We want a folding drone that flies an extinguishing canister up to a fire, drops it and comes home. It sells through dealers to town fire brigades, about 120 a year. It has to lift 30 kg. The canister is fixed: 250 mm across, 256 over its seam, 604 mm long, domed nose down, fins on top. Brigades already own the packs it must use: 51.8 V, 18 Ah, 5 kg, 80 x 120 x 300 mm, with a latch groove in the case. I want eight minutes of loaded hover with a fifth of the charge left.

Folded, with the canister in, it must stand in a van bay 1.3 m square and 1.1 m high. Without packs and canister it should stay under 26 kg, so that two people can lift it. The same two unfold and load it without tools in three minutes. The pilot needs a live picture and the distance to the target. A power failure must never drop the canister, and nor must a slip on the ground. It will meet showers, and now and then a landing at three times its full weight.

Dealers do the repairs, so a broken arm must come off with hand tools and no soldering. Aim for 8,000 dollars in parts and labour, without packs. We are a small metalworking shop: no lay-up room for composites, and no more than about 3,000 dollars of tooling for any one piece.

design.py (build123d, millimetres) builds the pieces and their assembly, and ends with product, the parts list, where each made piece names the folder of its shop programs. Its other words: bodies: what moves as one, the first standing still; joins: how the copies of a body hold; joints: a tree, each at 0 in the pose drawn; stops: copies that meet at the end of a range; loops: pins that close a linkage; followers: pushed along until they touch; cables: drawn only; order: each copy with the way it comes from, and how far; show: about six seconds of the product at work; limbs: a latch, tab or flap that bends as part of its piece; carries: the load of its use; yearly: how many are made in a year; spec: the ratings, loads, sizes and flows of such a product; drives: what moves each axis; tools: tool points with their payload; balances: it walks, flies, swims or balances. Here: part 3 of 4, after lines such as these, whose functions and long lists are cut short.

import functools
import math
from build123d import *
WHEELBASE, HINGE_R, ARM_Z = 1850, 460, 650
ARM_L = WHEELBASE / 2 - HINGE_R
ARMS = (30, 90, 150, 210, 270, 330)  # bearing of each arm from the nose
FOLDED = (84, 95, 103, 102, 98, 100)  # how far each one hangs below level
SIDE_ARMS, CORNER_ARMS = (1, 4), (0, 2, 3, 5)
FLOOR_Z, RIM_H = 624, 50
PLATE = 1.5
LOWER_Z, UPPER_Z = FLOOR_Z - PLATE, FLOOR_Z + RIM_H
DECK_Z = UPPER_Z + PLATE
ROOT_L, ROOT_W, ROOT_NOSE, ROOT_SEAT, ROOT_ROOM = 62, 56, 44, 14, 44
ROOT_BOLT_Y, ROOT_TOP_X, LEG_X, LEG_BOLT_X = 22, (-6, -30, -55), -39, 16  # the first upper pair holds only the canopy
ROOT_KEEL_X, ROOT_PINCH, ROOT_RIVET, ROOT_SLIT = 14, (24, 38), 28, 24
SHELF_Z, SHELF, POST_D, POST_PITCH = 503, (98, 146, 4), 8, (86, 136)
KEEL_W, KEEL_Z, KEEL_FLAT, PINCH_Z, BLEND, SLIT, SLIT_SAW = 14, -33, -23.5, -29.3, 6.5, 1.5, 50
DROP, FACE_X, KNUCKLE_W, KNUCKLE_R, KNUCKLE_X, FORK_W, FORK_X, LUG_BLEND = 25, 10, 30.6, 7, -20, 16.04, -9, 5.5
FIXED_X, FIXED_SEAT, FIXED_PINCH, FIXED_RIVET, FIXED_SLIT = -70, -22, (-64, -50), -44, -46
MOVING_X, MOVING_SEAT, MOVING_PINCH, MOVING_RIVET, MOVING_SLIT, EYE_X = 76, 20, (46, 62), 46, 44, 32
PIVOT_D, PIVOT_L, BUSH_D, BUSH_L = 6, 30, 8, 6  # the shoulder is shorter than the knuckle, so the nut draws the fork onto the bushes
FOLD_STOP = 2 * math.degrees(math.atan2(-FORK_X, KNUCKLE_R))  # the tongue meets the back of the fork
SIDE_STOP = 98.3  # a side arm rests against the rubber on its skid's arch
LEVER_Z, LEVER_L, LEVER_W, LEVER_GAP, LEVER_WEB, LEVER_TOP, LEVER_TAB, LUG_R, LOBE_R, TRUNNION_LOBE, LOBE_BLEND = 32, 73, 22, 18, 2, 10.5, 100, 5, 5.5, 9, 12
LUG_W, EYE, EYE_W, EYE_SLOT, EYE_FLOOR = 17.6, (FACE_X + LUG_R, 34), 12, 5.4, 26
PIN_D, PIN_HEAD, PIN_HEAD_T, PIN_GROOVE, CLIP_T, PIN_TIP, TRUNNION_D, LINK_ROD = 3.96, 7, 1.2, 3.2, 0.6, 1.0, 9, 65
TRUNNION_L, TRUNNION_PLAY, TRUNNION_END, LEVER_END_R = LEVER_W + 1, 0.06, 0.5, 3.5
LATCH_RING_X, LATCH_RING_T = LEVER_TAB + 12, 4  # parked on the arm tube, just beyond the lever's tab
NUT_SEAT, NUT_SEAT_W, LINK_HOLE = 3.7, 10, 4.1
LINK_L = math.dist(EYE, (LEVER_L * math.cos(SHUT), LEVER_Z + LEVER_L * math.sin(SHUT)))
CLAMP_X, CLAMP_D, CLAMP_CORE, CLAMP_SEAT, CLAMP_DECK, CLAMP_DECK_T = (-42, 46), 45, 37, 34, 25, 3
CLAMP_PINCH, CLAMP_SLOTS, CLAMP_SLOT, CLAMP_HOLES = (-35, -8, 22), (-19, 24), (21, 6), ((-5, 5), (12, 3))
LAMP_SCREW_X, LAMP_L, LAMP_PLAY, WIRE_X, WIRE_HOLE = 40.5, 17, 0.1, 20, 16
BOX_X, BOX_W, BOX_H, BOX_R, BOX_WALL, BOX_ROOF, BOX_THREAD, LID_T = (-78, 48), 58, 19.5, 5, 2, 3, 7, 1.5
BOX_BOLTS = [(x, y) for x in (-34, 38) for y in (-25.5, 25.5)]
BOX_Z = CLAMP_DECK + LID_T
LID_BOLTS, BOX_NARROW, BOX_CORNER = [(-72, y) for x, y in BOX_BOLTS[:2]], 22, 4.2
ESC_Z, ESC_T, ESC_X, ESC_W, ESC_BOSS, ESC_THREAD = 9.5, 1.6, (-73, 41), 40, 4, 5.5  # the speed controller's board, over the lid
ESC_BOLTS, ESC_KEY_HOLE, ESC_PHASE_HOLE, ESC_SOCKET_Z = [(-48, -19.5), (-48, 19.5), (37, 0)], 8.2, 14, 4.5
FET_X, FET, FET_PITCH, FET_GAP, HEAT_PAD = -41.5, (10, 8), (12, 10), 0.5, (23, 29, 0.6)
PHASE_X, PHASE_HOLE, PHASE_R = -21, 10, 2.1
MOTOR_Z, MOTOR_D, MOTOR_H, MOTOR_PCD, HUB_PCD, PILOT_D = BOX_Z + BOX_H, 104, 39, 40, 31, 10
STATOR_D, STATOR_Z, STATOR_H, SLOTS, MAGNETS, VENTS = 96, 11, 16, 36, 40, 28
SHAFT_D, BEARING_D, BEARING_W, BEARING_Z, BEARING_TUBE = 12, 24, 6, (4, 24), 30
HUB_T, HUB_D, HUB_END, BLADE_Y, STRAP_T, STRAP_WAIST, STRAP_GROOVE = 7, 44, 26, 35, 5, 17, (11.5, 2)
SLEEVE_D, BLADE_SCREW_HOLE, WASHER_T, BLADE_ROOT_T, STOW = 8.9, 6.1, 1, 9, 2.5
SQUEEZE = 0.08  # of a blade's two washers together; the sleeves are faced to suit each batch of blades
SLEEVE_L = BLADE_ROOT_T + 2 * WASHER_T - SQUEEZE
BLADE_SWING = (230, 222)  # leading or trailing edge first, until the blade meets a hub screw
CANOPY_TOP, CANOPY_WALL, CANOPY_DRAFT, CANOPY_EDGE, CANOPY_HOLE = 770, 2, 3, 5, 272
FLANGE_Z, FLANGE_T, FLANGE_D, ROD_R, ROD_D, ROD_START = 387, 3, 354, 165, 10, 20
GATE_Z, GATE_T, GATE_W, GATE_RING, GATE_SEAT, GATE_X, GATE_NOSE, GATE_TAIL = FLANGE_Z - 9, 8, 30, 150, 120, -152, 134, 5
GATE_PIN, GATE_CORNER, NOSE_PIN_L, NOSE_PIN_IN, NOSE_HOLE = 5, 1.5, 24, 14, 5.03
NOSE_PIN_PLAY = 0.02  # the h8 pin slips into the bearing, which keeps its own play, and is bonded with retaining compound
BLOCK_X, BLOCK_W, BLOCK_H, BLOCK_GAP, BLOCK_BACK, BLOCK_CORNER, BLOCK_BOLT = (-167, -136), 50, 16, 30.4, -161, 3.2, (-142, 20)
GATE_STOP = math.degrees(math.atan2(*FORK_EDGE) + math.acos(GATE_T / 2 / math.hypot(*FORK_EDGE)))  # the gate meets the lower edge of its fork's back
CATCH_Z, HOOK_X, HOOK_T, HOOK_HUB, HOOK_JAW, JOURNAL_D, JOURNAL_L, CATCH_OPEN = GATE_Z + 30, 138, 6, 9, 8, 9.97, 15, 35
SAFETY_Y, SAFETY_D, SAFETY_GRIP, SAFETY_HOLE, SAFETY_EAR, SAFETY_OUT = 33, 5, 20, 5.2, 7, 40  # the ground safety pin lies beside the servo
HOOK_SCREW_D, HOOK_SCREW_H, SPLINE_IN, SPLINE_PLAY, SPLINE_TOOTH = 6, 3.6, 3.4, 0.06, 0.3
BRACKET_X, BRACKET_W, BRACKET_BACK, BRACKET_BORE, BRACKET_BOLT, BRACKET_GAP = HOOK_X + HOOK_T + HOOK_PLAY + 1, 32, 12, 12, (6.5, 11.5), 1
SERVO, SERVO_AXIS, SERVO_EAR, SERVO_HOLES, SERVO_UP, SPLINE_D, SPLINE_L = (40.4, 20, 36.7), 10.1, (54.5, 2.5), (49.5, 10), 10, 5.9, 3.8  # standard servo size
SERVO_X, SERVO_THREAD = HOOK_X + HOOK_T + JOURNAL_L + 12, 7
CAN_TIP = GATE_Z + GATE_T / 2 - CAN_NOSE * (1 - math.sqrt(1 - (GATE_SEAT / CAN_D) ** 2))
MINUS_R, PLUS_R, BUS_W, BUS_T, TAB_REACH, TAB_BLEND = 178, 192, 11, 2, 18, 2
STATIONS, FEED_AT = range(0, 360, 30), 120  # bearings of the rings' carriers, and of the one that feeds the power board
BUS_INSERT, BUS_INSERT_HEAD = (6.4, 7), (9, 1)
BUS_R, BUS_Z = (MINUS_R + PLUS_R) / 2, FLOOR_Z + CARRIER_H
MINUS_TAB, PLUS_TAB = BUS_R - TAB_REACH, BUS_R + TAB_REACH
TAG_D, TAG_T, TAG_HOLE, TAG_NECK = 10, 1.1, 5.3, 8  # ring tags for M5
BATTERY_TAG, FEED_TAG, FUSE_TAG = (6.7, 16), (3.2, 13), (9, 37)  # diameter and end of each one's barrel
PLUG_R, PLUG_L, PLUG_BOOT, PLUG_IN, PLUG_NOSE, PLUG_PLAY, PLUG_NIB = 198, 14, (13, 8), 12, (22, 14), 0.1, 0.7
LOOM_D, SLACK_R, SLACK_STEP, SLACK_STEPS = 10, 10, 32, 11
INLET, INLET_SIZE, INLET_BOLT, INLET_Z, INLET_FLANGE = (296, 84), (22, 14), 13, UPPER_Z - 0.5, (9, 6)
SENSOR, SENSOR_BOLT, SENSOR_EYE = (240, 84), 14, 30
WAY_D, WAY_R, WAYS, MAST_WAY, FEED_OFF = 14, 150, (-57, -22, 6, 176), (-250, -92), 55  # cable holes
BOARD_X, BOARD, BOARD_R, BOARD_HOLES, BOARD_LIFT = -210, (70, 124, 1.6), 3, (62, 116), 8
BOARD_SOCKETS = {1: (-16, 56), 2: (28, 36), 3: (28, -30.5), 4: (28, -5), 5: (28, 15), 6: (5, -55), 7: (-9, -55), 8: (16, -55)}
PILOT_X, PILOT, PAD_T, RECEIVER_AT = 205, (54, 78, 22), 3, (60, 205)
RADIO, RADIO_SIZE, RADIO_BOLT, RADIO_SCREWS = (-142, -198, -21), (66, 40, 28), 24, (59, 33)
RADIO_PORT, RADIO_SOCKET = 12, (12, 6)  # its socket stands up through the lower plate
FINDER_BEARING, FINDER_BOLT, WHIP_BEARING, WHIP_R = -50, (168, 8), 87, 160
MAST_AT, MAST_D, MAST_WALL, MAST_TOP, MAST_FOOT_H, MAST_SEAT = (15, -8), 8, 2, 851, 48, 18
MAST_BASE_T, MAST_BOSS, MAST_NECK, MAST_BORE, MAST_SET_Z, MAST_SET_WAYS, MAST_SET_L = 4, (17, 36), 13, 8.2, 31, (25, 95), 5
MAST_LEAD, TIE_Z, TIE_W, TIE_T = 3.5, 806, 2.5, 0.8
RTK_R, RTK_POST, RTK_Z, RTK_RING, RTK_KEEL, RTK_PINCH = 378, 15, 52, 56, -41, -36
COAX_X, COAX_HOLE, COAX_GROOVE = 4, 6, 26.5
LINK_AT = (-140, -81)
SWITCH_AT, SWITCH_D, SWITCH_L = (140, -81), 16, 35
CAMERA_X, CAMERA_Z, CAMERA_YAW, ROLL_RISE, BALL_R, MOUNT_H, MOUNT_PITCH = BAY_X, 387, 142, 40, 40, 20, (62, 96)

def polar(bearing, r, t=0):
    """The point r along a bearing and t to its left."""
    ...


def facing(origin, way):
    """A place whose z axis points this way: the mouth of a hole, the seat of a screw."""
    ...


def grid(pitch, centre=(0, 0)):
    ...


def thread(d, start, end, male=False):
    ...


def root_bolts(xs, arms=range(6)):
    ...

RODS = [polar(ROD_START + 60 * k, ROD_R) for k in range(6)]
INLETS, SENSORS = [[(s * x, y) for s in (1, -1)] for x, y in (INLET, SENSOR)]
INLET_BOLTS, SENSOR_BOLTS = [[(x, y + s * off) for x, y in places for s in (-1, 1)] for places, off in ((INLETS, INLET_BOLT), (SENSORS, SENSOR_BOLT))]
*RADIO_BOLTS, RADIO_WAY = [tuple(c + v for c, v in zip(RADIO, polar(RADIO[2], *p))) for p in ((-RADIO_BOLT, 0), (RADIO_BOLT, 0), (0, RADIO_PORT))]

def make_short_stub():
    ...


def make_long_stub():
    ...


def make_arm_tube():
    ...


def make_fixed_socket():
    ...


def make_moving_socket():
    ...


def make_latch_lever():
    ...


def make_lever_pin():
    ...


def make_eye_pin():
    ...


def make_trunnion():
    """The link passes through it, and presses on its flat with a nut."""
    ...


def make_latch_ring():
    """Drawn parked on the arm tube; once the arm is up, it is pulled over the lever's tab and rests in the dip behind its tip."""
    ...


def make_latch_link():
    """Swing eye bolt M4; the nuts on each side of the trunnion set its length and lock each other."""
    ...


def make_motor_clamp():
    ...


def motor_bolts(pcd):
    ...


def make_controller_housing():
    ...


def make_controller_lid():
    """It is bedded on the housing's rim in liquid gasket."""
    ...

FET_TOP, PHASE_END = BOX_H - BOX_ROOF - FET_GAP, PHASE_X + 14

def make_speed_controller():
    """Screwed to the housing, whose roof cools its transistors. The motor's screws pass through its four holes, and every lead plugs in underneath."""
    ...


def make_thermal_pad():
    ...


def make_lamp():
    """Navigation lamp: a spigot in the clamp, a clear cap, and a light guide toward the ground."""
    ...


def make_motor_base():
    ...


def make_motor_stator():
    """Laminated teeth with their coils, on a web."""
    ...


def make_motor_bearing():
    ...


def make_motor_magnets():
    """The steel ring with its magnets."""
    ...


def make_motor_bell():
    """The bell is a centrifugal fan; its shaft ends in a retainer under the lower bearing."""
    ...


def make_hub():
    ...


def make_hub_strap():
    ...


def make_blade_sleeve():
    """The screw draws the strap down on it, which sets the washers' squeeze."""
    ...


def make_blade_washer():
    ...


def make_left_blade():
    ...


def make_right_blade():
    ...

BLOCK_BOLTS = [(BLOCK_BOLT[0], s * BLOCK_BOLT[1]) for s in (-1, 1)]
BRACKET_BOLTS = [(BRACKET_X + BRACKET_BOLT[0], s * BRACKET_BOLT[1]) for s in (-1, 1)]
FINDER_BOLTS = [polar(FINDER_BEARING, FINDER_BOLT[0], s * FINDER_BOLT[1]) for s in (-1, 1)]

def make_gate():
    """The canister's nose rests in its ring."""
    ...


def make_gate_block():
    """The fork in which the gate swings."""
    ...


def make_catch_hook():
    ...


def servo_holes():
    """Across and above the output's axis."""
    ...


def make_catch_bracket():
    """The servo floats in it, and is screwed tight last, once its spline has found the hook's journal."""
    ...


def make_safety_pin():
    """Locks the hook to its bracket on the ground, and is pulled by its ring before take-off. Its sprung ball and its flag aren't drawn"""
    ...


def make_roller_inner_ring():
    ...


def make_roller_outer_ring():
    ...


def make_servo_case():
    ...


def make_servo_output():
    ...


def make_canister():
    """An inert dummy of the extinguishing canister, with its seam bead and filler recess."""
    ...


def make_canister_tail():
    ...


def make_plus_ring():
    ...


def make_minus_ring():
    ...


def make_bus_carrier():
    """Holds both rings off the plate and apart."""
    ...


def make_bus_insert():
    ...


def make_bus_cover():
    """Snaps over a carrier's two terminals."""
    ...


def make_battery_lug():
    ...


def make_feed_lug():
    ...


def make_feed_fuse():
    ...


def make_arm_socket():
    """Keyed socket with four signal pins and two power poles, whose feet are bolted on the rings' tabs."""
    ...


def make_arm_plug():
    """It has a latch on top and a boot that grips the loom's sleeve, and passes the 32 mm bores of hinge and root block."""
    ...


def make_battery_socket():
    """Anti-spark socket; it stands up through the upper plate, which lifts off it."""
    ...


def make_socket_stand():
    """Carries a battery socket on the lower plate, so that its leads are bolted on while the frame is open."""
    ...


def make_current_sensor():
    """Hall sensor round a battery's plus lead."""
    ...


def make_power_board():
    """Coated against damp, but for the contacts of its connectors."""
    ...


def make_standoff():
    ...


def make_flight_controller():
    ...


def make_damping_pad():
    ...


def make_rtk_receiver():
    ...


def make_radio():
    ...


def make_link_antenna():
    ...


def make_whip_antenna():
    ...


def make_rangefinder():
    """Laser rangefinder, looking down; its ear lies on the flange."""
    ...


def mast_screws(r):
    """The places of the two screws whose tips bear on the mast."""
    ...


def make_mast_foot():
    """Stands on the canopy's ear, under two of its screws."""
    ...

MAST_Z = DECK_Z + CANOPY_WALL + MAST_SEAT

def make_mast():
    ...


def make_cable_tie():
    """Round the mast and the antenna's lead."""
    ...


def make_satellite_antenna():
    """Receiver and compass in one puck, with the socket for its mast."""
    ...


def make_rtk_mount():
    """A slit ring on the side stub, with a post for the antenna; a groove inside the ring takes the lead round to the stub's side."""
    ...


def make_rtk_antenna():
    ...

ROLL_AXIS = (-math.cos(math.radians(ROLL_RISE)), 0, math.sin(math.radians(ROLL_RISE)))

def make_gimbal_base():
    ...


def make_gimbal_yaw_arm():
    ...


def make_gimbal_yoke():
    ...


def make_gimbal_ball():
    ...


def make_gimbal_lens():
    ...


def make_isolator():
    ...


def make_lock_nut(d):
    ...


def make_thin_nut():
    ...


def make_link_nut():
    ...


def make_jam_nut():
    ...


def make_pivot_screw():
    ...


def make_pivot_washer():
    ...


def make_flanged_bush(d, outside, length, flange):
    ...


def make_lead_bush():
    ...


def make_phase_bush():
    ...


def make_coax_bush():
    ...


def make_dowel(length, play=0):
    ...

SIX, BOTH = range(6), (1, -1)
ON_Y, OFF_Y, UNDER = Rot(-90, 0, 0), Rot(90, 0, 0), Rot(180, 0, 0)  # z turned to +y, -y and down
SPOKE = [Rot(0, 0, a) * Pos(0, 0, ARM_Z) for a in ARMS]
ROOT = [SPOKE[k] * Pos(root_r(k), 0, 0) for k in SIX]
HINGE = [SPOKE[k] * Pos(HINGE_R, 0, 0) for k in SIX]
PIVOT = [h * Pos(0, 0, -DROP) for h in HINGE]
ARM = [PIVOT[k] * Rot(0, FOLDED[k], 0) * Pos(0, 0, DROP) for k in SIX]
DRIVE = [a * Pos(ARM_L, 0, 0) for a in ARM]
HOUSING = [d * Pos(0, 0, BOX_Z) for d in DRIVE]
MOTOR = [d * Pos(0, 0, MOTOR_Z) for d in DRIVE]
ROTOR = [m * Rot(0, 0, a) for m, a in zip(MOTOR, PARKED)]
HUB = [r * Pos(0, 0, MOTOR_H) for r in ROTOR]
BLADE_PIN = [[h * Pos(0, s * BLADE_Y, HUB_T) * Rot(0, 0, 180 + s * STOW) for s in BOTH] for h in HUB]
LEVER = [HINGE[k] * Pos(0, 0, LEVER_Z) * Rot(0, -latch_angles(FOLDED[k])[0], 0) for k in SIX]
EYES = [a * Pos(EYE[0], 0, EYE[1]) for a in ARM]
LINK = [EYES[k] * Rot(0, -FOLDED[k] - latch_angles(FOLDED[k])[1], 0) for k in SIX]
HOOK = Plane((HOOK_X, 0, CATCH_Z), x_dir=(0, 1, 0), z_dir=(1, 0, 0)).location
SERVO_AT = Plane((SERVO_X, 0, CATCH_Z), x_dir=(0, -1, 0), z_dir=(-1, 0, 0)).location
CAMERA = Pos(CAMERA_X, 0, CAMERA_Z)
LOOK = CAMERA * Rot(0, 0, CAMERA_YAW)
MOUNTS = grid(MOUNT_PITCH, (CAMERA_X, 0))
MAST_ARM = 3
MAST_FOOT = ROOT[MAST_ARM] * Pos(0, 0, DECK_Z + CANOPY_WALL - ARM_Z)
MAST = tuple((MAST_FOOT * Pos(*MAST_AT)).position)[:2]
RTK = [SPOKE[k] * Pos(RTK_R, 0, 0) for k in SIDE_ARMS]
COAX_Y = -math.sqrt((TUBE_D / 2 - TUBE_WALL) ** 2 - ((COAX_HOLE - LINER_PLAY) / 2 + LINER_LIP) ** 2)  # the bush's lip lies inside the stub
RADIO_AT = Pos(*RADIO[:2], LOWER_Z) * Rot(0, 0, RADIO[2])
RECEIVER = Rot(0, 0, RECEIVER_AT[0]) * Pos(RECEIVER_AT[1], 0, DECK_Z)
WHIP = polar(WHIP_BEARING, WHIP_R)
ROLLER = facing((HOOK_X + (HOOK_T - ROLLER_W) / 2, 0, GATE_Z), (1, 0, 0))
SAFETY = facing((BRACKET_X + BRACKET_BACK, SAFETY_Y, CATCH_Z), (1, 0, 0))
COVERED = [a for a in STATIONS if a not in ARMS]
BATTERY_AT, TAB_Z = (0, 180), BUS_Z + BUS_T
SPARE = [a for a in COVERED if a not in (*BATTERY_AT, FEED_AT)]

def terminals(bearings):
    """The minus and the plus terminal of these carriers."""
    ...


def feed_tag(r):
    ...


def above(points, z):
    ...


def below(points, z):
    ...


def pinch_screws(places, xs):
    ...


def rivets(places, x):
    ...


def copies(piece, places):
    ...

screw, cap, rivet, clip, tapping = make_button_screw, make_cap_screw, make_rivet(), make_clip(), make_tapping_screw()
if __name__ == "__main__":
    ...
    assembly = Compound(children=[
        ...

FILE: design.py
        *copies(screw(4, 10), below(RODS + BRACKET_BOLTS, FLANGE_Z) + above(BLOCK_BOLTS, FLANGE_Z + FLANGE_T)),  # Flange screw
        Pos(0, 0, FLANGE_Z) * make_gate_block(),  # Gate block-1
        Pos(0, 0, GATE_Z) * make_gate(),  # Gate-1
        Pos(GATE_X, -BLOCK_W / 2, GATE_Z) * ON_Y * make_dowel(BLOCK_W),  # Gate pin-1
        facing((GATE_NOSE - NOSE_PIN_IN, 0, GATE_Z), (1, 0, 0)) * make_dowel(NOSE_PIN_L, NOSE_PIN_PLAY),  # Nose pin-1
        ROLLER * make_roller_inner_ring(),  # Roller inner ring-1
        ROLLER * make_roller_outer_ring(),  # Roller outer ring-1
        Pos(BRACKET_X, 0, CATCH_Z) * make_catch_bracket(),  # Catch bracket-1
        facing((BRACKET_X, 0, CATCH_Z), (-1, 0, 0)) * make_flanged_bush(10, BRACKET_BORE, 10, 18),  # Catch bush-1
        HOOK * make_catch_hook(),  # Catch hook-1
        HOOK * Pos(0, 0, HOOK_SCREW_H) * UNDER * cap(20),  # Hook screw-1
        SERVO_AT * make_servo_case(),  # Servo case-1
        SERVO_AT * make_servo_output(),  # Servo output-1
        *copies(screw(3, 8), [SERVO_AT * p for p in below(servo_holes(), 0)]),  # Servo screw
        SAFETY * make_safety_pin(),  # Safety pin-1
        Pos() * make_canister(),  # Canister-1
        Pos() * make_canister_tail(),  # Canister tail-1
        *copies(make_short_stub(), [ROOT[k] * Pos(-ROOT_SEAT, 0, 0) for k in CORNER_ARMS]),  # Short stub
        *copies(make_long_stub(), [ROOT[k] * Pos(-ROOT_SEAT, 0, 0) for k in SIDE_ARMS]),  # Long stub
        *copies(make_fixed_socket(), HINGE),  # Fixed socket
        *copies(cap(12), pinch_screws(ROOT, ROOT_PINCH) + pinch_screws(HINGE, FIXED_PINCH)),  # Stub screw
        *copies(rivet, rivets(ROOT, ROOT_RIVET) + rivets(HINGE, FIXED_RIVET)),  # Stub rivet
        *copies(make_pivot_screw(), [p * Pos(0, PIVOT_L - KNUCKLE_W / 2, 0) * OFF_Y for p in PIVOT]),  # Pivot screw
        *copies(make_pivot_washer(), [p * Pos(0, KNUCKLE_W / 2, 0) * ON_Y for p in PIVOT]),  # Pivot washer
        *copies(make_lock_nut(5), [p * Pos(0, KNUCKLE_W / 2 + 1, 0) * ON_Y for p in PIVOT]),  # Pivot nut
        *copies(make_flanged_bush(PIVOT_D, BUSH_D, BUSH_L, 12), [p * Pos(0, s * KEEL_W / 2, 0) * Rot(-90 * s, 0, 0) for p in PIVOT for s in BOTH]),  # Pivot bush
        *copies(make_moving_socket(), ARM),  # Moving socket
        *copies(make_arm_tube(), [a * Pos(MOVING_SEAT, 0, 0) for a in ARM]),  # Arm tube
        *copies(make_latch_ring(), [a * Pos(LATCH_RING_X, 0, 0) * Rot(0, 90, 0) for a in ARM]),  # Latch ring
        *copies(cap(12), pinch_screws(ARM, MOVING_PINCH)),  # Socket screw
        *copies(rivet, rivets(ARM, MOVING_RIVET)),  # Arm rivet
        *copies(make_latch_lever(), LEVER),  # Latch lever
        *copies(make_lever_pin(), [h * Pos(0, LEVER_W / 2, LEVER_Z) * ON_Y for h in HINGE]),  # Lever pin
        *copies(clip, [h * Pos(0, -LEVER_W / 2 - 0.15, LEVER_Z) * OFF_Y for h in HINGE]),  # Lever clip
        *copies(make_latch_link(), LINK),  # Latch link
        *copies(make_trunnion(), [p * Pos(LINK_L, 0, 0) * ON_Y for p in LINK]),  # Trunnion
        *copies(make_link_nut(), [p * Pos(LINK_L - NUT_SEAT, 0, 0) * Rot(0, -90, 0) * Rot(0, 0, 30) for p in LINK]),  # Link nut
        *copies(make_jam_nut(), [p * Pos(LINK_L + (TRUNNION_D - TRUNNION_PLAY) / 2, 0, 0) * Rot(0, 90, 0) * Rot(0, 0, 30) for p in LINK]),  # Jam nut
        *copies(make_eye_pin(), [e * Pos(0, EYE_W / 2, 0) * ON_Y for e in EYES]),  # Eye pin
        *copies(clip, [e * Pos(0, -EYE_W / 2 - 0.15, 0) * OFF_Y for e in EYES]),  # Eye clip
        *copies(make_motor_clamp(), DRIVE),  # Motor clamp
        *copies(cap(12), pinch_screws(DRIVE, CLAMP_PINCH)),  # Clamp screw
        *copies(make_lamp(), [d * Pos(CLAMP_X[1], 0, 0) * Rot(0, 90, 0) for d in DRIVE]),  # Lamp
        *copies(screw(3, 10), [d * Pos(LAMP_SCREW_X, s * CLAMP_D / 2, 0) * Rot(-90 * s, 0, 0) for d in DRIVE for s in BOTH]),  # Lamp screw
        *copies(make_controller_lid(), [d * Pos(0, 0, CLAMP_DECK) for d in DRIVE]),  # Controller lid
        *copies(make_lead_bush(), [h * Pos(WIRE_X, 0, 0) for h in HOUSING]),  # Lead bush
        *copies(make_controller_housing(), HOUSING),  # Controller housing
        *copies(make_phase_bush(), [m * Pos(PHASE_X, 0, -BOX_ROOF) * UNDER for m in MOTOR]),  # Phase bush
        *copies(make_speed_controller(), HOUSING),  # Speed controller
        *copies(make_thermal_pad(), [h * Pos(FET_X, 0, FET_TOP) for h in HOUSING]),  # Thermal pad
        *copies(screw(3, 6), [h * p for h in HOUSING for p in below(ESC_BOLTS, ESC_Z)]),  # Controller screw
        *copies(screw(3, 6), [d * p for d in DRIVE for p in below(LID_BOLTS, CLAMP_DECK)]),  # Lid screw
        *copies(cap(10), [d * p for d in DRIVE for p in below(BOX_BOLTS, CLAMP_DECK - CLAMP_DECK_T)]),  # Housing screw
        *copies(screw(4, 8), [m * p for m in MOTOR for p in below(motor_bolts(MOTOR_PCD), -BOX_ROOF)]),  # Motor screw
        *copies(make_motor_base(), MOTOR),  # Motor base
        *copies(make_motor_stator(), MOTOR),  # Motor stator
        *copies(make_motor_bearing(), [m * Pos(0, 0, z) for m in MOTOR for z in BEARING_Z]),  # Motor bearing
        *copies(make_motor_magnets(), ROTOR),  # Motor magnets
        *copies(make_motor_bell(), ROTOR),  # Motor bell
        *copies(make_hub(), HUB),  # Hub
        *copies(screw(4, 12), [h * p for h in HUB for p in above(motor_bolts(HUB_PCD), HUB_T)]),  # Hub screw
        *copies(make_blade_sleeve(), [p for pair in BLADE_PIN for p in pair]),  # Blade sleeve
        *copies(make_blade_washer(), [p * Pos(0, 0, z) for pair in BLADE_PIN for p in pair for z in (-SQUEEZE / 4, SLEEVE_L - WASHER_T + SQUEEZE / 4)]),  # Blade washer
        *copies(make_left_blade(), [p * Pos(0, 0, SLEEVE_L / 2) for pair in BLADE_PIN[1::2] for p in pair]),  # Left blade
        *copies(make_right_blade(), [p * Pos(0, 0, SLEEVE_L / 2) for pair in BLADE_PIN[::2] for p in pair]),  # Right blade
        *copies(make_hub_strap(), [h * Pos(0, 0, HUB_T + SLEEVE_L) for h in HUB]),  # Hub strap
        *copies(screw(6, 20), [p * Pos(0, 0, SLEEVE_L + STRAP_T - STRAP_GROOVE[1]) for pair in BLADE_PIN for p in pair]),  # Blade screw
        *copies(make_bus_carrier(), [Rot(0, 0, a) * Pos(BUS_R, 0, FLOOR_Z) for a in STATIONS]),  # Bus carrier
        *copies(make_bus_insert(), above(terminals(STATIONS), BUS_Z)),  # Bus insert
        *copies(tapping, below([polar(a, BUS_R) for a in STATIONS], LOWER_Z)),  # Bus screw
        Pos(0, 0, BUS_Z) * make_plus_ring(),  # Plus ring-1
        Pos(0, 0, BUS_Z) * make_minus_ring(),  # Minus ring-1
        *copies(make_arm_socket(), [Rot(0, 0, a) for a in ARMS]),  # Arm socket
        *copies(make_battery_lug(), [p * Rot(0, 0, 90) for p in above(terminals(BATTERY_AT), TAB_Z)]),  # Battery lug
        feed_tag(MINUS_TAB) * make_feed_lug(),  # Feed lug-1
        feed_tag(PLUS_TAB) * make_feed_fuse(),  # Feed fuse-1
        *copies(screw(5, 10), above(terminals(ARMS), TAB_Z + BUS_T) + above(terminals((*BATTERY_AT, FEED_AT)), TAB_Z + TAG_T)),  # Terminal screw
        *copies(screw(5, 8), above(terminals(SPARE), TAB_Z)),  # Ring screw
        *copies(make_bus_cover(), [Rot(0, 0, a) * Pos(BUS_R, 0, FLOOR_Z) for a in COVERED]),  # Bus cover
        *copies(make_arm_plug(), [s * Pos(PLUG_R, 0, 0) for s in SPOKE]),  # Arm plug

        *copies(make_socket_stand(), above(INLETS, FLOOR_Z)),  # Socket stand
        *copies(make_battery_socket(), above(INLETS, INLET_Z)),  # Battery socket
        *copies(cap(50), below(INLET_BOLTS, LOWER_Z)),  # Inlet screw
        *copies(make_current_sensor(), above(SENSORS, FLOOR_Z)),  # Current sensor
        *copies(screw(3, 6), below(SENSOR_BOLTS, LOWER_Z)),  # Sensor screw
        Pos(BOARD_X, 0, DECK_Z + BOARD_LIFT) * make_power_board(),  # Power board-1
        *copies(make_standoff(), above(grid(BOARD_HOLES, (BOARD_X, 0)), DECK_Z)),  # Standoff
        *copies(screw(3, 5), below(grid(BOARD_HOLES, (BOARD_X, 0)), UPPER_Z) + above(grid(BOARD_HOLES, (BOARD_X, 0)), DECK_Z + BOARD_LIFT + BOARD[2])),  # Board screw
        Pos(PILOT_X, 0, DECK_Z) * make_damping_pad(),  # Damping pad-1
        Pos(PILOT_X, 0, DECK_Z + PAD_T) * make_flight_controller(),  # Flight controller-1
        RECEIVER * make_rtk_receiver(),  # RTK receiver-1
        *copies(make_rtk_mount(), RTK),  # RTK mount
        *copies(cap(16), [p * Pos(0, 6, RTK_PINCH) * ON_Y for p in RTK]),  # Mount screw
        *copies(make_lock_nut(3), [p * Pos(0, -6, RTK_PINCH) * OFF_Y for p in RTK]),  # Mount nut
        *copies(make_coax_bush(), [p * Pos(COAX_X, COAX_Y, 0) * ON_Y for p in RTK]),  # Coax bush
        *copies(make_rtk_antenna(), [p * Pos(RTK_POST, 0, RTK_Z) for p in RTK]),  # RTK antenna
        *copies(make_thin_nut(), [*[p * Pos(RTK_POST, 0, RTK_Z - 4) * UNDER for p in RTK], Pos(*WHIP, FLANGE_Z + FLANGE_T)]),  # Antenna nut
        MAST_FOOT * make_mast_foot(),  # Mast foot-1
        *copies(screw(4, 14), above(root_bolts(ROOT_TOP_X[:1], [MAST_ARM]), DECK_Z + CANOPY_WALL + MAST_BASE_T)),  # Mast screw
        Pos(*MAST, MAST_Z) * make_mast(),  # Mast-1
        *copies(screw(3, MAST_SET_L), [MAST_FOOT * p for p in mast_screws(MAST_D / 2 + MAST_SET_L)]),  # Mast lock screw
        Pos(*MAST, TIE_Z) * make_cable_tie(),  # Cable tie-1
        Pos(*MAST, MAST_TOP) * Rot(0, 0, 180) * make_satellite_antenna(),  # Satellite antenna-1
        RADIO_AT * make_radio(),  # Radio-1
        *copies(screw(3, 6), above(RADIO_BOLTS, FLOOR_Z)),  # Radio screw
        Pos(*LINK_AT, CANOPY_TOP) * make_link_antenna(),  # Link antenna-1
        Pos(*WHIP, FLANGE_Z) * make_whip_antenna(),  # Whip antenna-1
        Rot(0, 0, FINDER_BEARING) * Pos(0, 0, FLANGE_Z + FLANGE_T) * make_rangefinder(),  # Rangefinder-1
        *copies(screw(3, 8), below(FINDER_BOLTS, FLANGE_Z)),  # Finder screw
        *copies(make_isolator(), above(MOUNTS, SHELF_Z - MOUNT_H)),  # Isolator
        *copies(screw(4, 6), above(MOUNTS, SHELF_Z + PLATE) + below(MOUNTS, SHELF_Z - MOUNT_H - 2)),  # Isolator screw
        CAMERA * make_gimbal_base(),  # Gimbal base-1
        LOOK * make_gimbal_yaw_arm(),  # Gimbal yaw arm-1
        LOOK * make_gimbal_yoke(),  # Gimbal yoke-1
        LOOK * make_gimbal_ball(),  # Gimbal ball-1
        LOOK * facing((BALL_R - 8, 0, 0), (1, 0, 0)) * make_gimbal_lens(),  # Gimbal lens-1
    ])


# ---------------------------------------------------------------- cables
# Supply rails
#   51.8 V bus (58.8 V charged), 170 A in hover, 480 A for seconds: two packs of 14 x 4 cells 21700, 18 Ah, 80 x 120 x 300 and 5 kg each, not fitted here.
#     Each has its own protection board, thermistor and main fuse; it stands on a Battery pad, and the Battery guide's tongue latches it.
#     Each plugs into an anti-spark Battery socket, the hard disconnect; 8 AWG leads run to Battery lugs on the rings, plus through a Current sensor.
#   Rotor motors, 80 A peak each: rings, Arm socket, Arm plug, two 12 AWG leads in the arm's loom, Speed controller (120 A), three phase leads with bullet plugs.
#     They are sensorless and have no brake. Each Lamp takes 5 V 0.3 A from its Speed controller.
#   Power board, through the 10 A Feed fuse on the plus ring: four 75 V converters of 3 A, each behind its own fuse and surge clamp.
#     12 V: gimbal with its three motors and encoders (J3), Radio (J4).
#     7.4 V: catch servo (J5).
#     5 V, first rail: Flight controller (J2), and through it RTK receiver, Rangefinder and the front Current sensor.
#     5 V, second rail: the Flight controller's second input (J8), on which it flies alone too; rear Current sensor (J6), Satellite antenna (J7).
# Signals
#   Radio to Flight controller: SBUS for sticks, arming, stop and release, and a serial pair for telemetry, by the Radio's nine-core lead, J4, the board and J2.
#   Camera to Radio: video on two Ethernet pairs, by J3, the board and J4. Gimbal and Satellite antenna are on the first CAN bus (J2, J3, J7).
#   A second CAN lead runs from the Flight controller round the Arm sockets, and on in each loom to its Speed controller.
#   Arming switch to Flight controller, which starts no rotor until the key has been on for 20 s, and doesn't read it once they turn.
#     After each stop of the rotors, and each time packs are plugged in, it must first see the key off.
# Release: the Flight controller opens the catch only while both Current sensors together show over 100 A, and have done so for a second.
# Stop: there is no button on the craft. The pilot disarms the six controllers on the ground; in the air only a guarded switch, held for two seconds, does.
# Fail-safe: on a lost link the craft hovers, then flies home and lands; on low packs, a lost pack or a lost position it lands. The rotors run until it stands, and the catch stays shut.
# Inside the frame the harness is tied to the posts and spacers; the ties and the small signal plugs aren't drawn


def way(points, body="frame", place=Location()):
    """Stations along straight runs between these corners, each corner rounded as widely as its runs allow, but from no more than 45 mm away."""
    p = [(place * Pos(*q)).position for q in points]
    runs = [b - a for a, b in zip(p, p[1:])]
    room = [r.length if k in (0, len(runs) - 1) else r.length / 2 for k, r in enumerate(runs)]
    stations = [(p[0], runs[0])]
    for k, corner in enumerate(p[1:-1]):
        reach = min(room[k], room[k + 1], 45)
        stations += [(corner - runs[k].normalized() * reach, runs[k]), (corner + runs[k + 1].normalized() * reach, runs[k + 1])]
    stations.append((p[-1], runs[-1]))
    kept = [s for s, before in zip(stations, [None, *stations]) if before is None or (s[0] - before[0]).length > 0.01]
    return [[body, list(at), list(to.normalized())] for at, to in kept]


def lead(d, colour, *ways):
    return {"d": d, "finish": f"{colour} rubber", "through": [station for w in ways for station in w]}


def round_tube(r, start, end, z):
    steps = math.ceil(abs(end - start) / 30)
    return [(*polar(start + (end - start) * k / steps, r), z) for k in range(steps + 1)]


def through(bearing, *heights, off=0):
    return [(*polar(bearing, WAY_R, off), z) for z in heights]


def arm_cables(k):
    """The loom has a braided sleeve, and winds along the arm tube: its turns widen to take the 40 mm that the hinge gives back as the arm is raised."""
    arm, sockets, split = f"arm {k + 1}", BOX_Z + ESC_SOCKET_Z, WIRE_X - 22
    start = FACE_X + 4 - ARM_L
    winding = [(start + SLACK_STEP * (j + 2), *polar(90 * j, SLACK_R)) for j in range(SLACK_STEPS)]
    return [lead(LOOM_D, "black", way([(PLUG_R + PLUG_L + PLUG_BOOT[1] - HINGE_R, 0, 0), (FORK_X - 3, 0, 0)], place=HINGE[k]),
                 way([(start, 0, 0), (start + SLACK_STEP, 0, 0), *winding, (split - SLACK_STEP, 0, 0), (split, 0, 0)], arm, DRIVE[k])),
            *[lead(d, "black", way([(split, y, z), (WIRE_X - z, y, z), (WIRE_X - z, y, sockets)], arm, DRIVE[k])) for d, y, z in ((4.5, 2.3, -1.2), (4.5, -2.3, -1.2), (3, 0, 2.5))],
            *[lead(3.5, "black", way([(PHASE_X + x, y, MOTOR_Z + STATOR_Z + 4), (PHASE_X + x, y, sockets), (PHASE_END, 3 * y, sockets)], arm, DRIVE[k])) for x, y in [polar(120 * j, PHASE_R) for j in range(3)]],
            lead(2, "grey", way([(WIRE_X + 5.5, 0, sockets), (WIRE_X + 5.5, 0, 6), (CLAMP_SEAT + 2, 0, 6)], arm, DRIVE[k]))]


def battery_cables(s):
    x, y, eye, lug, end = INLET[0] - INLET_SIZE[0] / 2, INLET[1], FLOOR_Z + SENSOR_EYE, TAB_Z + BATTERY_TAG[0] / 2 + 0.2, BATTERY_TAG[1]
    plus = [(x, y, eye), (PLUS_TAB, y, eye), (PLUS_TAB, end + 18, lug), (PLUS_TAB, end, lug)]
    minus = [(x, y, eye + 15), (PLUS_TAB + 6, y, eye + 15), (MINUS_TAB, end + 22, lug), (MINUS_TAB, end, lug)]
    sense = [(SENSOR[0], y - 13, FLOOR_Z + 20), (SENSOR[0], 45, FLOOR_Z + 20), (205, 20, 664)]
    if s > 0:
        sense += [*through(6, 664, 690, off=3), (PILOT_X - 5, 18, 712), (PILOT_X - 5, 62, 712), (PILOT_X - 5, 62, PILOT_Z), (PILOT_X - 5, PILOT[1] / 2 - 2, PILOT_Z)]
    else:
        sense = [(-a, b, c) for a, b, c in sense] + [*through(176, 664, 726), (*socket(6), 726), (*socket(6), BOARD_Z)]
    return [lead(6.5, "red", way([(s * a, b, c) for a, b, c in plus])), lead(6.5, "black", way([(s * a, b, c) for a, b, c in minus])), lead(2, "grey", way(sense))]


def feed_cable(colour, r, tag, side):
    """From a tag on one of the rings, through the deck, to the Power board's J1."""
    (d, end), (x, y), up = tag, socket(1), BUS_R + 2 * side
    under = [(*polar(FEED_AT, *p), z) for *p, z in ((r, end, TAB_Z + d / 2 + 0.2), (r, FEED_OFF - 6, TAB_Z + d / 2 + 0.2), (up, FEED_OFF, 654), (up, FEED_OFF, 706))]
    return lead(2.5, colour, way([*under, (x - 2.5 * side, y, 706), (x - 2.5 * side, y, BOARD_Z)]))


def coax(place, rest, x):
    """From an RTK antenna round its mount's groove, along the stub, and up through the plug's window to the receiver."""
    inboard = PLUG_R + 12 - RTK_R
    stub = [(RTK_POST, 0, RTK_Z - 10), (RTK_POST, 0, 29), (COAX_X, -8, 24), (COAX_X, -22, 14), (COAX_X, -25.3, 0), (COAX_X, -8, 0), (-30, -10, 8), (inboard + 20, -10, 8), (inboard, -18, 12), (inboard, -18, 45)]
    return lead(1.8, "black", way([*[tuple((place * Pos(*p)).position) for p in stub], *rest, *to_receiver(x, 1)]))


def to_receiver(x, side):
    return [tuple((RECEIVER * Pos(x, side * y, 7)).position) for y in (48, 18)]


def socket(k):
    """Where the Power board's connector Jk stands."""
    return BOARD_X + BOARD_SOCKETS[k][0], BOARD_SOCKETS[k][1]


def from_board(k, z):
    return [(*socket(k), BOARD_Z), (*socket(k), z)]


def to_pilot(x, side, z):
    return [(PILOT_X + x, side * 66, z), (PILOT_X + x, side * (PILOT[1] / 2 - 2), z)]


BOARD_Z, PILOT_Z = DECK_Z + BOARD_LIFT + BOARD[2], DECK_Z + PAD_T + PILOT[2] / 2
CAN_R, CAN_Z, TIED = MINUS_R + 2, ARM_Z + 5, (MAST_D + MAST_LEAD) / 2
RADIO_TIP = [tuple((RADIO_AT * Pos(RADIO_SIZE[0] / 2 + x, y, -14)).position) for y in (-12, 12) for x in (20, 42)]
cables = [
    *[c for k in SIX for c in arm_cables(k)],
    *[c for s in BOTH for c in battery_cables(s)],
    feed_cable("red", PLUS_TAB, FUSE_TAG, 1),
    feed_cable("black", MINUS_TAB, FEED_TAG, -1),
    lead(3, "grey", way([*to_pilot(-16.5, 1, PILOT_Z)[::-1], (*polar(24, WAY_R), PILOT_Z + 8), *through(6, PILOT_Z + 8, CAN_Z, off=-3), (*polar(ARMS[0], CAN_R, -30), CAN_Z), (*polar(ARMS[0], CAN_R, -14), CAN_Z)])),
    *[lead(3, "grey", way([(*polar(a, CAN_R, 14), CAN_Z), (*polar(a + 15, CAN_R), CAN_Z), (*polar(a + 45, CAN_R), CAN_Z), (*polar(a + 60, CAN_R, -14), CAN_Z)])) for a in ARMS[:5]],
    lead(5, "grey", way([*from_board(2, 712), *round_tube(160, 140, 50, 700), (PILOT_X + 5.5, 95, PILOT_Z), to_pilot(5.5, 1, PILOT_Z)[1]])),  # Flight controller: first rail, radio, CAN, servo
    lead(3, "red", way([*from_board(8, 704), *round_tube(172, 220, 320, 698), (PILOT_X + 5.5, -95, PILOT_Z), to_pilot(5.5, -1, PILOT_Z)[1]])),  # Flight controller: second rail
    lead(5, "black", way([*from_board(3, 716), *round_tube(165, 222, 312, 708), *through(-22, 708, 570), (190, -42, 508), (262, -8, 472), (CAMERA_X - 22, -8, 472)])),  # gimbal: 12 V, CAN, video
    lead(5, "black", way([*from_board(4, 722), (*RADIO_WAY, 722), (*RADIO_WAY, LOWER_Z + RADIO_SOCKET[1])])),  # Radio: 12 V, SBUS, telemetry, video
    lead(2.5, "grey", way([*from_board(5, 732), *round_tube(150, 215, 335, 716), *through(6, 716, 470, off=0), (SERVO_X + 20, 0, 470), (SERVO_X + 20, 0, CATCH_Z + SERVO[0] - SERVO_AXIS)])),
    lead(3, "grey", way([*to_pilot(-16.5, -1, PILOT_Z)[::-1], (150, -100, 725), *through(-57, 725, 424), (*polar(FINDER_BEARING, 166), 414), (*polar(FINDER_BEARING, FLANGE_D / 2 + 1), 414)])),
    lead(MAST_LEAD, "black", way([*[(MAST[0] - x, MAST[1], z) for x, z in ((49, MAST_TOP + 8), (63, MAST_TOP + 8), (59, MAST_TOP - 19), (TIED, TIE_Z + 18), (TIED, TIE_Z - 12))],
                                  (MAST[0] - 7, MAST[1] + 4, 740), (-343, -122, 680), (-343, -122, 604), (-280, -102, 600), (*MAST_WAY, 600), (*MAST_WAY, 712), (*socket(7), 712), (*socket(7), BOARD_Z)])),
    lead(2.5, "black", way([(*LINK_AT, CANOPY_TOP + 8), (LINK_AT[0] - 6, LINK_AT[1] - 16, 800), (-166, -146, 820), (-184, -235, 790), (-192, -295, 745), (-180, -280, 680), (-135, -266, 622), (-60, -262, 608), RADIO_TIP[1], RADIO_TIP[0]])),
    lead(2.5, "black", way([RADIO_TIP[2], RADIO_TIP[3], *round_tube(190, 245, 125, 606), (*WHIP, 606), (*WHIP, FLANGE_Z + 26)])),
    lead(3.5, "grey", way([*to_receiver(11, -1)[::-1], (PILOT_X + 16.5, 120, PILOT_Z), to_pilot(16.5, 1, PILOT_Z)[1]])),
    lead(2, "grey", way([(*SWITCH_AT, CANOPY_TOP - SWITCH_L), (*SWITCH_AT, 720), (PILOT_X - 5.5, -66, 720), *to_pilot(-5.5, -1, PILOT_Z)])),  # Arming switch
    coax(RTK[0], [], 11),
    coax(RTK[1], round_tube(180, 250, 100, 728), -11),
]

# ---------------------------------------------------------------- product


def nth(piece, k, each=1):
    """The copies of a piece that belong to the k-th arm, leg or blade."""
    return [f"{piece}-{k * each + j + 1}" for j in range(each)]


def one(piece, k):
    return f"{piece}-{k + 1}"


def every(piece, last, first=1):
    return [f"{piece}-{n}" for n in range(first, last + 1)]


def toward(place, x=0, y=0, z=0):
    return [round(v, 6) for v in (place * Pos(x, y, z)).position - place.position]


def at(place):
    return list(place.position)


def made(name, material, finish):
    return {name: {"folder": name.lower().replace(" ", "_"), "material": material, "finish": finish}}


def bought(name, what, material, finish, grams, **more):
    return {name: {"bought": what, "material": material, "finish": finish, "grams": grams, **more}}


def standard(what, *names, finish="stainless steel"):
    return {name: {"bought": what, "finish": finish} for name in names}


def tapped_at(d, points, z0, z1):
    return [thread(d, (x, y, z0), (x, y, z1)) for x, y in points]


AL, HARD_AL, STAINLESS, PIN_STEEL = "aluminium 6061-T6", "aluminium 7075-T6", "stainless steel 303", "alloy steel 42CrMo4"
BLACK, SILVER, DARK = "black anodised", "aluminium", "blackened steel"
MOTOR_UNIT = "brushless outrunner motor 9616, 100 KV, 14 cells, 80 A, 7 N m peak"
GIMBAL_UNIT = "three-axis gimbal camera with brushless motors and encoders, 12 V 6 W"
SERVO_UNIT = "waterproof digital servo in an aluminium case, 40 x 20, 7.4 V, 3.2 N m"
ROLLER_UNIT = "sealed stainless ball bearing S625-2RS, 5 x 16 x 5, 600 N static"
CAN_UNIT = "inert dummy of a 25 kg class extinguishing canister, empty"

pieces = {}
for name in ("Side rail", "Corner rail", "End rail", "Root block", "Plate post", "Leg socket", "Skid", "Shelf post", "Shelf",
             "Tube rod", "Gate", "Gate block", "Catch bracket", "Short stub", "Long stub", "Arm tube", "Mast", "Mast foot"):
    pieces |= made(name, AL, BLACK)
for name in ("Lower plate", "Upper plate", "Fixed socket", "Moving socket", "Latch lever", "Frame spacer", "Tube flange"):
    pieces |= made(name, HARD_AL, BLACK)
for name, material in (("Motor clamp", AL), ("Controller housing", AL), ("Controller lid", AL), ("Hub", HARD_AL), ("Hub strap", HARD_AL)):
    pieces |= made(name, material, SILVER)
for name in ("Lever pin", "Eye pin", "Trunnion"):
    pieces |= made(name, PIN_STEEL, "zinc steel")  # as sold, about 30 HRC
for name in ("Blade sleeve", "Catch hook"):
    pieces |= made(name, STAINLESS, "stainless steel")
for name in ("Battery guide", "Bus carrier", "Bus cover", "Socket stand", "RTK mount"):
    pieces |= made(name, "PA12", "black plastic")
for entry in (
    made("Canopy", "ASA", "#a8121c plastic"),
    made("Foot", "rubber EPDM", "black rubber"),
    made("Payload tube", "phenolic laminate", "black plastic"),
    made("Plus ring", "copper", "red paint"),
    made("Minus ring", "copper", "black paint"),
    made("Power board", "FR4", "green"),
    made("Damping pad", "foam", "grey foam"),
    made("Battery pad", "foam", "black foam"),
    standard("ISO7380 M4x8", "Lower screw", "Upper screw", "Motor screw", finish=DARK),
    standard("ISO7380 M4x10", "Post screw", "Flange screw", finish=DARK),
    standard("ISO7380 M4x10", "Canopy screw"),
    standard("ISO7380 M4x14", "Leg screw", "Mast screw", "Guide screw"),
    standard("ISO7380 M4x12", "Hub screw"),
    standard("ISO7380 M4x6", "Isolator screw", finish=DARK),
    standard("ISO7380 M5x35", "Skid bolt", finish=DARK),
    standard("ISO7380 M5x10", "Terminal screw"),
    standard("ISO7380 M5x8", "Ring screw"),
    standard("ISO7380 M6x20", "Blade screw"),
    standard("ISO7380 M3x10", "Lamp screw"),
    standard("ISO7380 M3x8", "Servo screw", "Finder screw"),
    standard("ISO7380 M3x6", "Sensor screw", "Radio screw", "Controller screw", "Lid screw"),
    standard("ISO7380 M3x5", "Board screw", "Mast lock screw"),
    standard("ISO4762 M3x12", "Stub screw", "Socket screw", finish=DARK),
    standard("ISO4762 M3x12", "Clamp screw"),
    standard("ISO4762 M3x10", "Housing screw"),
    standard("ISO4762 M3x16", "Mount screw"),
    standard("ISO4762 M3x20", "Hook screw"),
    standard("ISO4762 M3x50", "Inlet screw", finish=DARK),
    standard("TAPPING 2.9x9.5", "Bus screw"),
    standard("INSERT M4x6", "Guide insert", finish="brass"),
    standard("ISO7040 M5", "Skid nut", finish=DARK),
    standard("ISO7040 M5", "Pivot nut"),
    standard("ISO10511 M3", "Mount nut"),
    standard("ISO4032 M4", "Link nut", finish=DARK),
    standard("ISO4035 M4", "Jam nut", finish=DARK),
    standard("ISO4035 M6", "Antenna nut", finish="brass"),
    standard("ISO7089 M5", "Pivot washer"),
    standard("DIN6799 3.2", "Lever clip", "Eye clip"),
    bought("Gate pin", "hardened dowel pin 5 m6 x 50, martensitic stainless steel, ISO 8734", "stainless steel 420, hardened", "stainless steel", 7.6),
    bought("Nose pin", "hardened parallel pin 5 h8 x 24, martensitic stainless steel", "stainless steel 420, hardened", "stainless steel", 3.6),
    bought("Roller inner ring", ROLLER_UNIT, "stainless steel 440C, hardened", "stainless steel", 1.4),
    bought("Roller outer ring", ROLLER_UNIT, "stainless steel 440C, hardened", "stainless steel", 3.6),
    bought("Safety pin", "detent pin 5 x 20 with ring and flag, stainless, 12 kN double shear", "stainless steel 304", "stainless steel", 6.4),
    bought("Bus insert", "headed heat-set insert M5 x 7, head 9, tinned brass", "brass", "brass", 1, threads=tapped_at(5, [(0, 0)], 0, -BUS_INSERT[1])),
    bought("Battery lug", "crimp ring terminal 10 mm2 for M5, DIN 46234, tinned copper", "copper", "zinc steel", 2.5),
    bought("Feed lug", "crimp ring terminal 1 mm2 for M5, DIN 46234, tinned copper", "copper", "zinc steel", 0.9),
    bought("Feed fuse", "sealed fuse holder on an M5 ring tag, with ceramic fuse 10 A 125 V DC", "PA6", "black plastic", 5),
    bought("Thermal pad", "self-adhesive silicone thermal pad 23 x 29 x 0.6, 6 W/mK, insulating", "silicone", "grey rubber", 1.1),
    bought("Cable tie", "cable tie 2.5 x 100", "PA6", "black plastic", 0.1, flexible=True),
    bought("Pivot screw", "shoulder screw 6 x 30, M5, ISO 7379, 12.9, zinc flake", "alloy steel 12.9", "zinc steel", 10.4, threads=[thread(5, (0, 0, -2.4), (0, 0, -9.5), True)]),
    bought("Pivot bush", "flanged plain bush 6 x 8 x 6, flange 12, bronze", "phosphor bronze", "bronze", 1.7),
    bought("Catch bush", "flanged plain bush 10 x 12 x 10, flange 18, plastic", "filled pa6 with solid lubricant", "dark grey plastic", 0.7),
    *[bought(name, "blind rivet 4 x 8, sealed, dome head, aluminium", "aluminium AlMg3.5", SILVER, 0.7, set=True) for name in ("Stub rivet", "Arm rivet")],
    bought("Latch link", "swing eye bolt M4 x 65, 8.8, zinc-plated", "steel 8.8", "zinc steel", 7, threads=[thread(4, (LINK_ROD - 18, 0, 0), (LINK_ROD, 0, 0), True)]),
    bought("Standoff", "brass board spacer M3 x 8, hexagon 5.5, tapped through", "brass", "brass", 1.4, threads=tapped_at(3, [(0, 0)], 0, 4) + tapped_at(3, [(0, 0)], BOARD_LIFT, 4)),
    bought("Isolator", "rubber buffer mount 15 x 20 M4, two tapped holes", "rubber", "grey rubber", 7, threads=tapped_at(4, [(0, 0)], 0, 5) + tapped_at(4, [(0, 0)], MOUNT_H, MOUNT_H - 5)),
    bought("Grommet", "rubber grommet for a 14 mm hole, 14 x 10, 1.5 mm panel", "rubber", "black rubber", 1.1),
    bought("Lead bush", "nylon cable bush for a 16 mm hole", "PA6", "black plastic", 0.6),
    bought("Phase bush", "nylon cable bush for a 10 mm hole", "PA6", "black plastic", 0.3),
    bought("Coax bush", "nylon cable bush for a 6 mm hole", "PA6", "black plastic", 0.1),
    bought("Blade washer", "ptfe washer 9 x 24 x 1", "PTFE", "white plastic", 0.8),
    *[bought(f"{hand} blade", f"folding propeller blade 34.7 x 11 inch, {turn}", "carbon-filled PA6", "black plastic", 88) for hand, turn in (("Left", "anticlockwise"), ("Right", "clockwise"))],
    bought("Motor base", MOTOR_UNIT, "aluminium 7075", SILVER, 75, threads=tapped_at(4, motor_bolts(MOTOR_PCD), 0, 7)),
    bought("Motor stator", MOTOR_UNIT, "copper on silicon steel", "copper", 400),
    bought("Motor bearing", MOTOR_UNIT, "bearing steel", "steel", 10),
    bought("Motor magnets", MOTOR_UNIT, "steel and neodymium", DARK, 130),
    bought("Motor bell", MOTOR_UNIT, "aluminium and steel", SILVER, 115, threads=tapped_at(4, motor_bolts(HUB_PCD), MOTOR_H, MOTOR_H - 7)),
    bought("Speed controller", "sensorless speed controller board, 14 cells, 80 A, 120 A peak, CAN, plug-in leads, coated", "FR4", "green", 65),
    bought("Lamp", "LED navigation lamp 5 V 1.5 W for 40 mm arms", "PC", "#d8d2a0 plastic", 16,
           threads=[thread(3, *[(0, s * (CLAMP_CORE / 2 - y), LAMP_SCREW_X - CLAMP_X[1]) for y in (LAMP_PLAY, 7)]) for s in BOTH]),
    bought("Servo case", SERVO_UNIT, "aluminium", "#2a6cb0 anodised", 63.8),
    bought("Servo output", SERVO_UNIT, "steel", "steel", 1.2, threads=tapped_at(3, [(0, 0)], SERVO_UP + 1.6 + SPLINE_L, SERVO_UP - 1.4)),
    bought("Canister", CAN_UNIT, "HDPE", "#c01622 plastic", 1600),  # the payload, and no part of the craft; its hollow is drawn solid
    bought("Canister tail", CAN_UNIT, "PA6", "black plastic", 220),
    bought("Arm socket", "keyed socket, 2 poles 90 A and 4 signal pins, feet for M5 screws", "brass", "yellow plastic", 18),  # two separate brass poles in a nylon body
    bought("Arm plug", "keyed plug with latch and cord grip, 2 poles 90 A and 4 signal pins", "PA6", "yellow plastic", 12),
    bought("Battery socket", "anti-spark battery socket AS150 class, 60 V 150 A, 280 A peak, panel mount", "PA6", "#d9a520 plastic", 22, threads=tapped_at(3, [(0, s * INLET_BOLT) for s in BOTH], -INLET_FLANGE[1], 0)),
    bought("Current sensor", "Hall current sensor 300 A, 5 V", "PBT", "blue plastic", 22, threads=tapped_at(3, [(0, s * SENSOR_BOLT) for s in BOTH], 0, 6)),
    bought("Flight controller", "flight controller with three inertial sensors, barometer and two supply inputs, 5 V 3 W", "aluminium", "dark grey anodised", 90),
    bought("RTK receiver", "two-antenna RTK receiver, 5 V 1 W", "aluminium", "dark grey anodised", 30),
    bought("RTK antenna", "helical RTK antenna 27 x 42", "ABS", "black plastic", 18, threads=[thread(6, (0, 0, 0), (0, 0, -10), True)]),
    bought("Satellite antenna", "satellite receiver with compass, 5 V 0.5 W", "ABS", "black plastic", 48),
    bought("Radio", "control, data and video radio 2.4 GHz with SBUS, serial and Ethernet, 12 V 6 W", "aluminium", BLACK, 85, threads=tapped_at(3, [(s * RADIO_BOLT, 0) for s in BOTH], 0, -6)),
    bought("Link antenna", "self-adhesive button antenna 2.4 GHz", "ABS", "black plastic", 5),
    bought("Arming switch", "sealed key switch for a 16 mm hole, M16 x 1, key comes out only when off", "stainless steel 304", "stainless steel", 25, threads=[thread(16, (0, 0, 0), (0, 0, -20), True)]),
    bought("Switch nut", "thin nut M16 x 1, supplied with the key switch", "stainless steel 304", "stainless steel", 2, threads=tapped_at(16, [(0, 0)], 0, 3)),
    bought("Tube strip", "self-adhesive EPDM sponge strip 12 x 6, 0.86 m, squeezed to 10 x 6", "foam", "black foam", 8),
    bought("Latch ring", "O-ring 38 x 4, EPDM, 70 Shore A", "rubber EPDM", "black rubber", 2),
    bought("Whip antenna", "bulkhead whip antenna 2.4 GHz", "ABS", "black plastic", 12, threads=[thread(6, (0, 0, 0), (0, 0, 26), True)]),
    bought("Rangefinder", "laser rangefinder 500 m, 5 V 2 W", "aluminium", BLACK, 80, threads=tapped_at(3, [(FINDER_BOLT[0], s * FINDER_BOLT[1]) for s in BOTH], 0, 6)),
    bought("Gimbal base", GIMBAL_UNIT, "aluminium", BLACK, 95),
    bought("Gimbal yaw arm", GIMBAL_UNIT, "aluminium", BLACK, 65),
    bought("Gimbal yoke", GIMBAL_UNIT, "aluminium", BLACK, 80),
    bought("Gimbal ball", GIMBAL_UNIT, "ABS", "black plastic", 135),
    bought("Gimbal lens", GIMBAL_UNIT, "glass", "#101828 plastic", 5),
):
    pieces |= entry


def blade_name(k, j):
    return one("Left blade" if k % 2 else "Right blade", k // 2 * 2 + j)


def stub_name(k):
    return one("Long stub", SIDE_ARMS.index(k)) if k in SIDE_ARMS else one("Short stub", CORNER_ARMS.index(k))


def motor_parts(k):
    return [one(p, k) for p in ("Motor base", "Motor stator", "Motor magnets", "Motor bell")] + nth("Motor bearing", k, 2)


ON_ARM = {"Moving socket": 1, "Arm tube": 1, "Latch ring": 1, "Socket screw": 2, "Arm rivet": 2, "Pivot bush": 2, "Eye pin": 1, "Eye clip": 1, "Motor clamp": 1, "Clamp screw": 3, "Lamp": 1, "Lamp screw": 2,
          "Controller lid": 1, "Lead bush": 1, "Phase bush": 1, "Controller housing": 1, "Speed controller": 1, "Thermal pad": 1, "Controller screw": 3, "Lid screw": 2,
          "Housing screw": 4, "Motor screw": 4, "Motor base": 1, "Motor stator": 1, "Motor bearing": 2}
ON_ROTOR = {"Motor magnets": 1, "Motor bell": 1, "Hub": 1, "Hub screw": 4, "Blade sleeve": 2, "Blade washer": 4, "Hub strap": 1, "Blade screw": 2}
bodies = {"frame": ["Lower plate-1"], "catch": ["Catch hook-1", "Hook screw-1", "Servo output-1"], "safety pin": ["Safety pin-1"],
          "gate": ["Gate-1", "Nose pin-1", "Roller inner ring-1"], "roller": ["Roller outer ring-1"], "canister": ["Canister-1", "Canister tail-1"],
          "yaw arm": ["Gimbal yaw arm-1"], "yoke": ["Gimbal yoke-1"], "ball": ["Gimbal ball-1", "Gimbal lens-1"]}
joints, loops, stops, drives = [], [], [], []
joins = [["Payload tube-1", "Tube flange-1", "glue"], ["Tube strip-1", "Payload tube-1", "glue"], ["Gate pin-1", "Gate block-1", "press"], ["Nose pin-1", "Gate-1", "glue"], ["Catch bush-1", "Catch bracket-1", "press"],
         ["Roller inner ring-1", "Nose pin-1", "glue"], ["Cable tie-1", "Mast-1", "tie"], ["Satellite antenna-1", "Mast-1", "glue"], ["Link antenna-1", "Canopy-1", "glue"],
         ["Damping pad-1", "Upper plate-1", "glue"], ["Flight controller-1", "Damping pad-1", "glue"], ["RTK receiver-1", "Upper plate-1", "glue"],
         *[[one("Foot", k), one("Skid", k // 3), "press"] for k in SIX],  # stretched on
         *[[one("RTK mount", k), one("Long stub", k), "clamp"] for k in range(2)], *[[one("Coax bush", k), one("Long stub", k), "glue"] for k in range(2)],
         *[[one("Battery pad", k), one("Shelf", k), "glue"] for k in range(2)],
         *[[one("Bus cover", k), one("Bus carrier", STATIONS.index(a)), "snap"] for k, a in enumerate(COVERED)],
         *[[insert, one("Bus carrier", k), "press"] for k in range(len(STATIONS)) for insert in nth("Bus insert", k, 2)],  # melted in with its knurl
         *[[one("Guide insert", k), one("Battery guide", k), "press"] for k in range(2)]]  # melted in with its knurl


def hinge(name, on, moves, place, axis, **more):
    return {"name": name, "type": "hinge", "on": on, "moves": moves, "at": at(place), "axis": toward(place, *axis), **more}


ASIDE = (12, 12, -12, 12, 12, -12)  # stowed blades are turned off the latch lever, and away from the leg


def flying(k):
    """The settings that put an arm and its blades in flight trim."""
    return {f"fold {k + 1}": -FOLDED[k], f"blade {k + 1}a": -90 - STOW, f"blade {k + 1}b": 90 + STOW}


for k in SIX:
    n = k + 1
    bodies |= {f"arm {n}": [c for p, each in ON_ARM.items() for c in nth(p, k, each)], f"rotor {n}": [c for p, each in ON_ROTOR.items() for c in nth(p, k, each)],
               f"lever {n}": [one("Latch lever", k)], f"link {n}": [one(p, k) for p in ("Latch link", "Trunnion", "Link nut", "Jam nut")], f"blade {n}a": [blade_name(k, 0)], f"blade {n}b": [blade_name(k, 1)]}
    joints += [hinge(f"fold {n}", "frame", f"arm {n}", PIVOT[k], (0, 1, 0), range=[-FOLDED[k], (SIDE_STOP if k in SIDE_ARMS else FOLD_STOP) - FOLDED[k]],
                     after={f"rotor {n}": ASIDE[k]}, holds_by=[one("Pivot bush", 2 * k), one("Fixed socket", k)]),  # friction when folded; level, the latch holds it
               hinge(f"lever {n}", "frame", f"lever {n}", LEVER[k], (0, 1, 0)),
               hinge(f"link {n}", f"lever {n}", f"link {n}", LEVER[k] * Pos(LEVER_L, 0, 0), (0, 1, 0)),
               hinge(f"rotor {n}", f"arm {n}", f"rotor {n}", MOTOR[k], (0, 0, 1), after=flying(k)),
               *[hinge(f"blade {n}{j}", f"rotor {n}", f"blade {n}{j}", BLADE_PIN[k][i], (0, 0, 1), range=sorted((0, -s * BLADE_SWING[(k + i + 1) % 2])), after={f"fold {n}": -FOLDED[k]},
                       holds_by=[one("Blade washer", 4 * k + 2 * i), blade_name(k, i)]) for i, (j, s) in enumerate(zip("ab", BOTH))]]
    loops.append({"between": [f"link {n}", f"arm {n}"], "at": at(EYES[k]), "axis": toward(EYES[k], y=1)})
    stops.append({"joint": f"fold {n}", "at": -FOLDED[k], "between": [one("Moving socket", k), one("Fixed socket", k)]})
    drives.append({"joint": f"rotor {n}", "by": [one("Motor stator", k), one("Motor magnets", k)], "rated": 4, "peak": 7, "speed": 27000})
    joins += [[stub_name(k), one("Root block", k), "clamp"], [stub_name(k), one("Fixed socket", k), "clamp"], [one("Arm tube", k), one("Moving socket", k), "clamp"],
              [one("Arm tube", k), one("Motor clamp", k), "clamp"], [one("Latch ring", k), one("Arm tube", k), "press"], [one("Thermal pad", k), one("Speed controller", k), "glue"],
              [one("Lead bush", k), one("Controller lid", k), "glue"], [one("Phase bush", k), one("Controller housing", k), "glue"],
              *[[bush, one("Moving socket", k), "press"] for bush in nth("Pivot bush", k, 2)],
              [one("Arm plug", k), one("Arm socket", k), "snap"]]
joints += [{"name": "safety pin", "type": "slide", "on": "frame", "moves": "safety pin", "at": at(SAFETY), "axis": [1, 0, 0], "range": [0, SAFETY_OUT], "comes_out": True},
           hinge("catch", "frame", "catch", HOOK, (0, 0, 1), range=[0, CATCH_OPEN], after={"safety pin": SAFETY_OUT}),
           hinge("gate", "frame", "gate", Pos(GATE_X, 0, GATE_Z), (0, 1, 0), range=[0, GATE_STOP], after={"safety pin": SAFETY_OUT, "catch": CATCH_OPEN}, holds_by=["Roller outer ring-1", "Catch hook-1"]),
           hinge("roller", "gate", "roller", ROLLER, (0, 0, 1)),
           {"name": "drop", "type": "slide", "on": "frame", "moves": "canister", "at": [0, 0, CAN_TIP], "axis": [0, 0, -1], "range": [0, 360], "comes_out": True},
           hinge("yaw", "frame", "yaw arm", LOOK, (0, 0, 1), range=[-150 - CAMERA_YAW, 150 - CAMERA_YAW]),
           hinge("roll", "yaw arm", "yoke", LOOK, ROLL_AXIS, range=[-40, 40]),
           hinge("pitch", "yoke", "ball", LOOK, (0, 1, 0), range=[-30, 90])]
drives += [{"joint": "catch", "by": ["Servo case-1", "Servo output-1"], "rated": 1.0, "peak": 3.2, "speed": 400},
           {"joint": "yaw", "by": ["Gimbal base-1", "Gimbal yaw arm-1"], "rated": 0.08, "peak": 0.15, "speed": 90},
           {"joint": "roll", "by": ["Gimbal yaw arm-1", "Gimbal yoke-1"], "rated": 0.06, "peak": 0.12, "speed": 90},
           {"joint": "pitch", "by": ["Gimbal yoke-1", "Gimbal ball-1"], "rated": 0.05, "peak": 0.1, "speed": 90}]
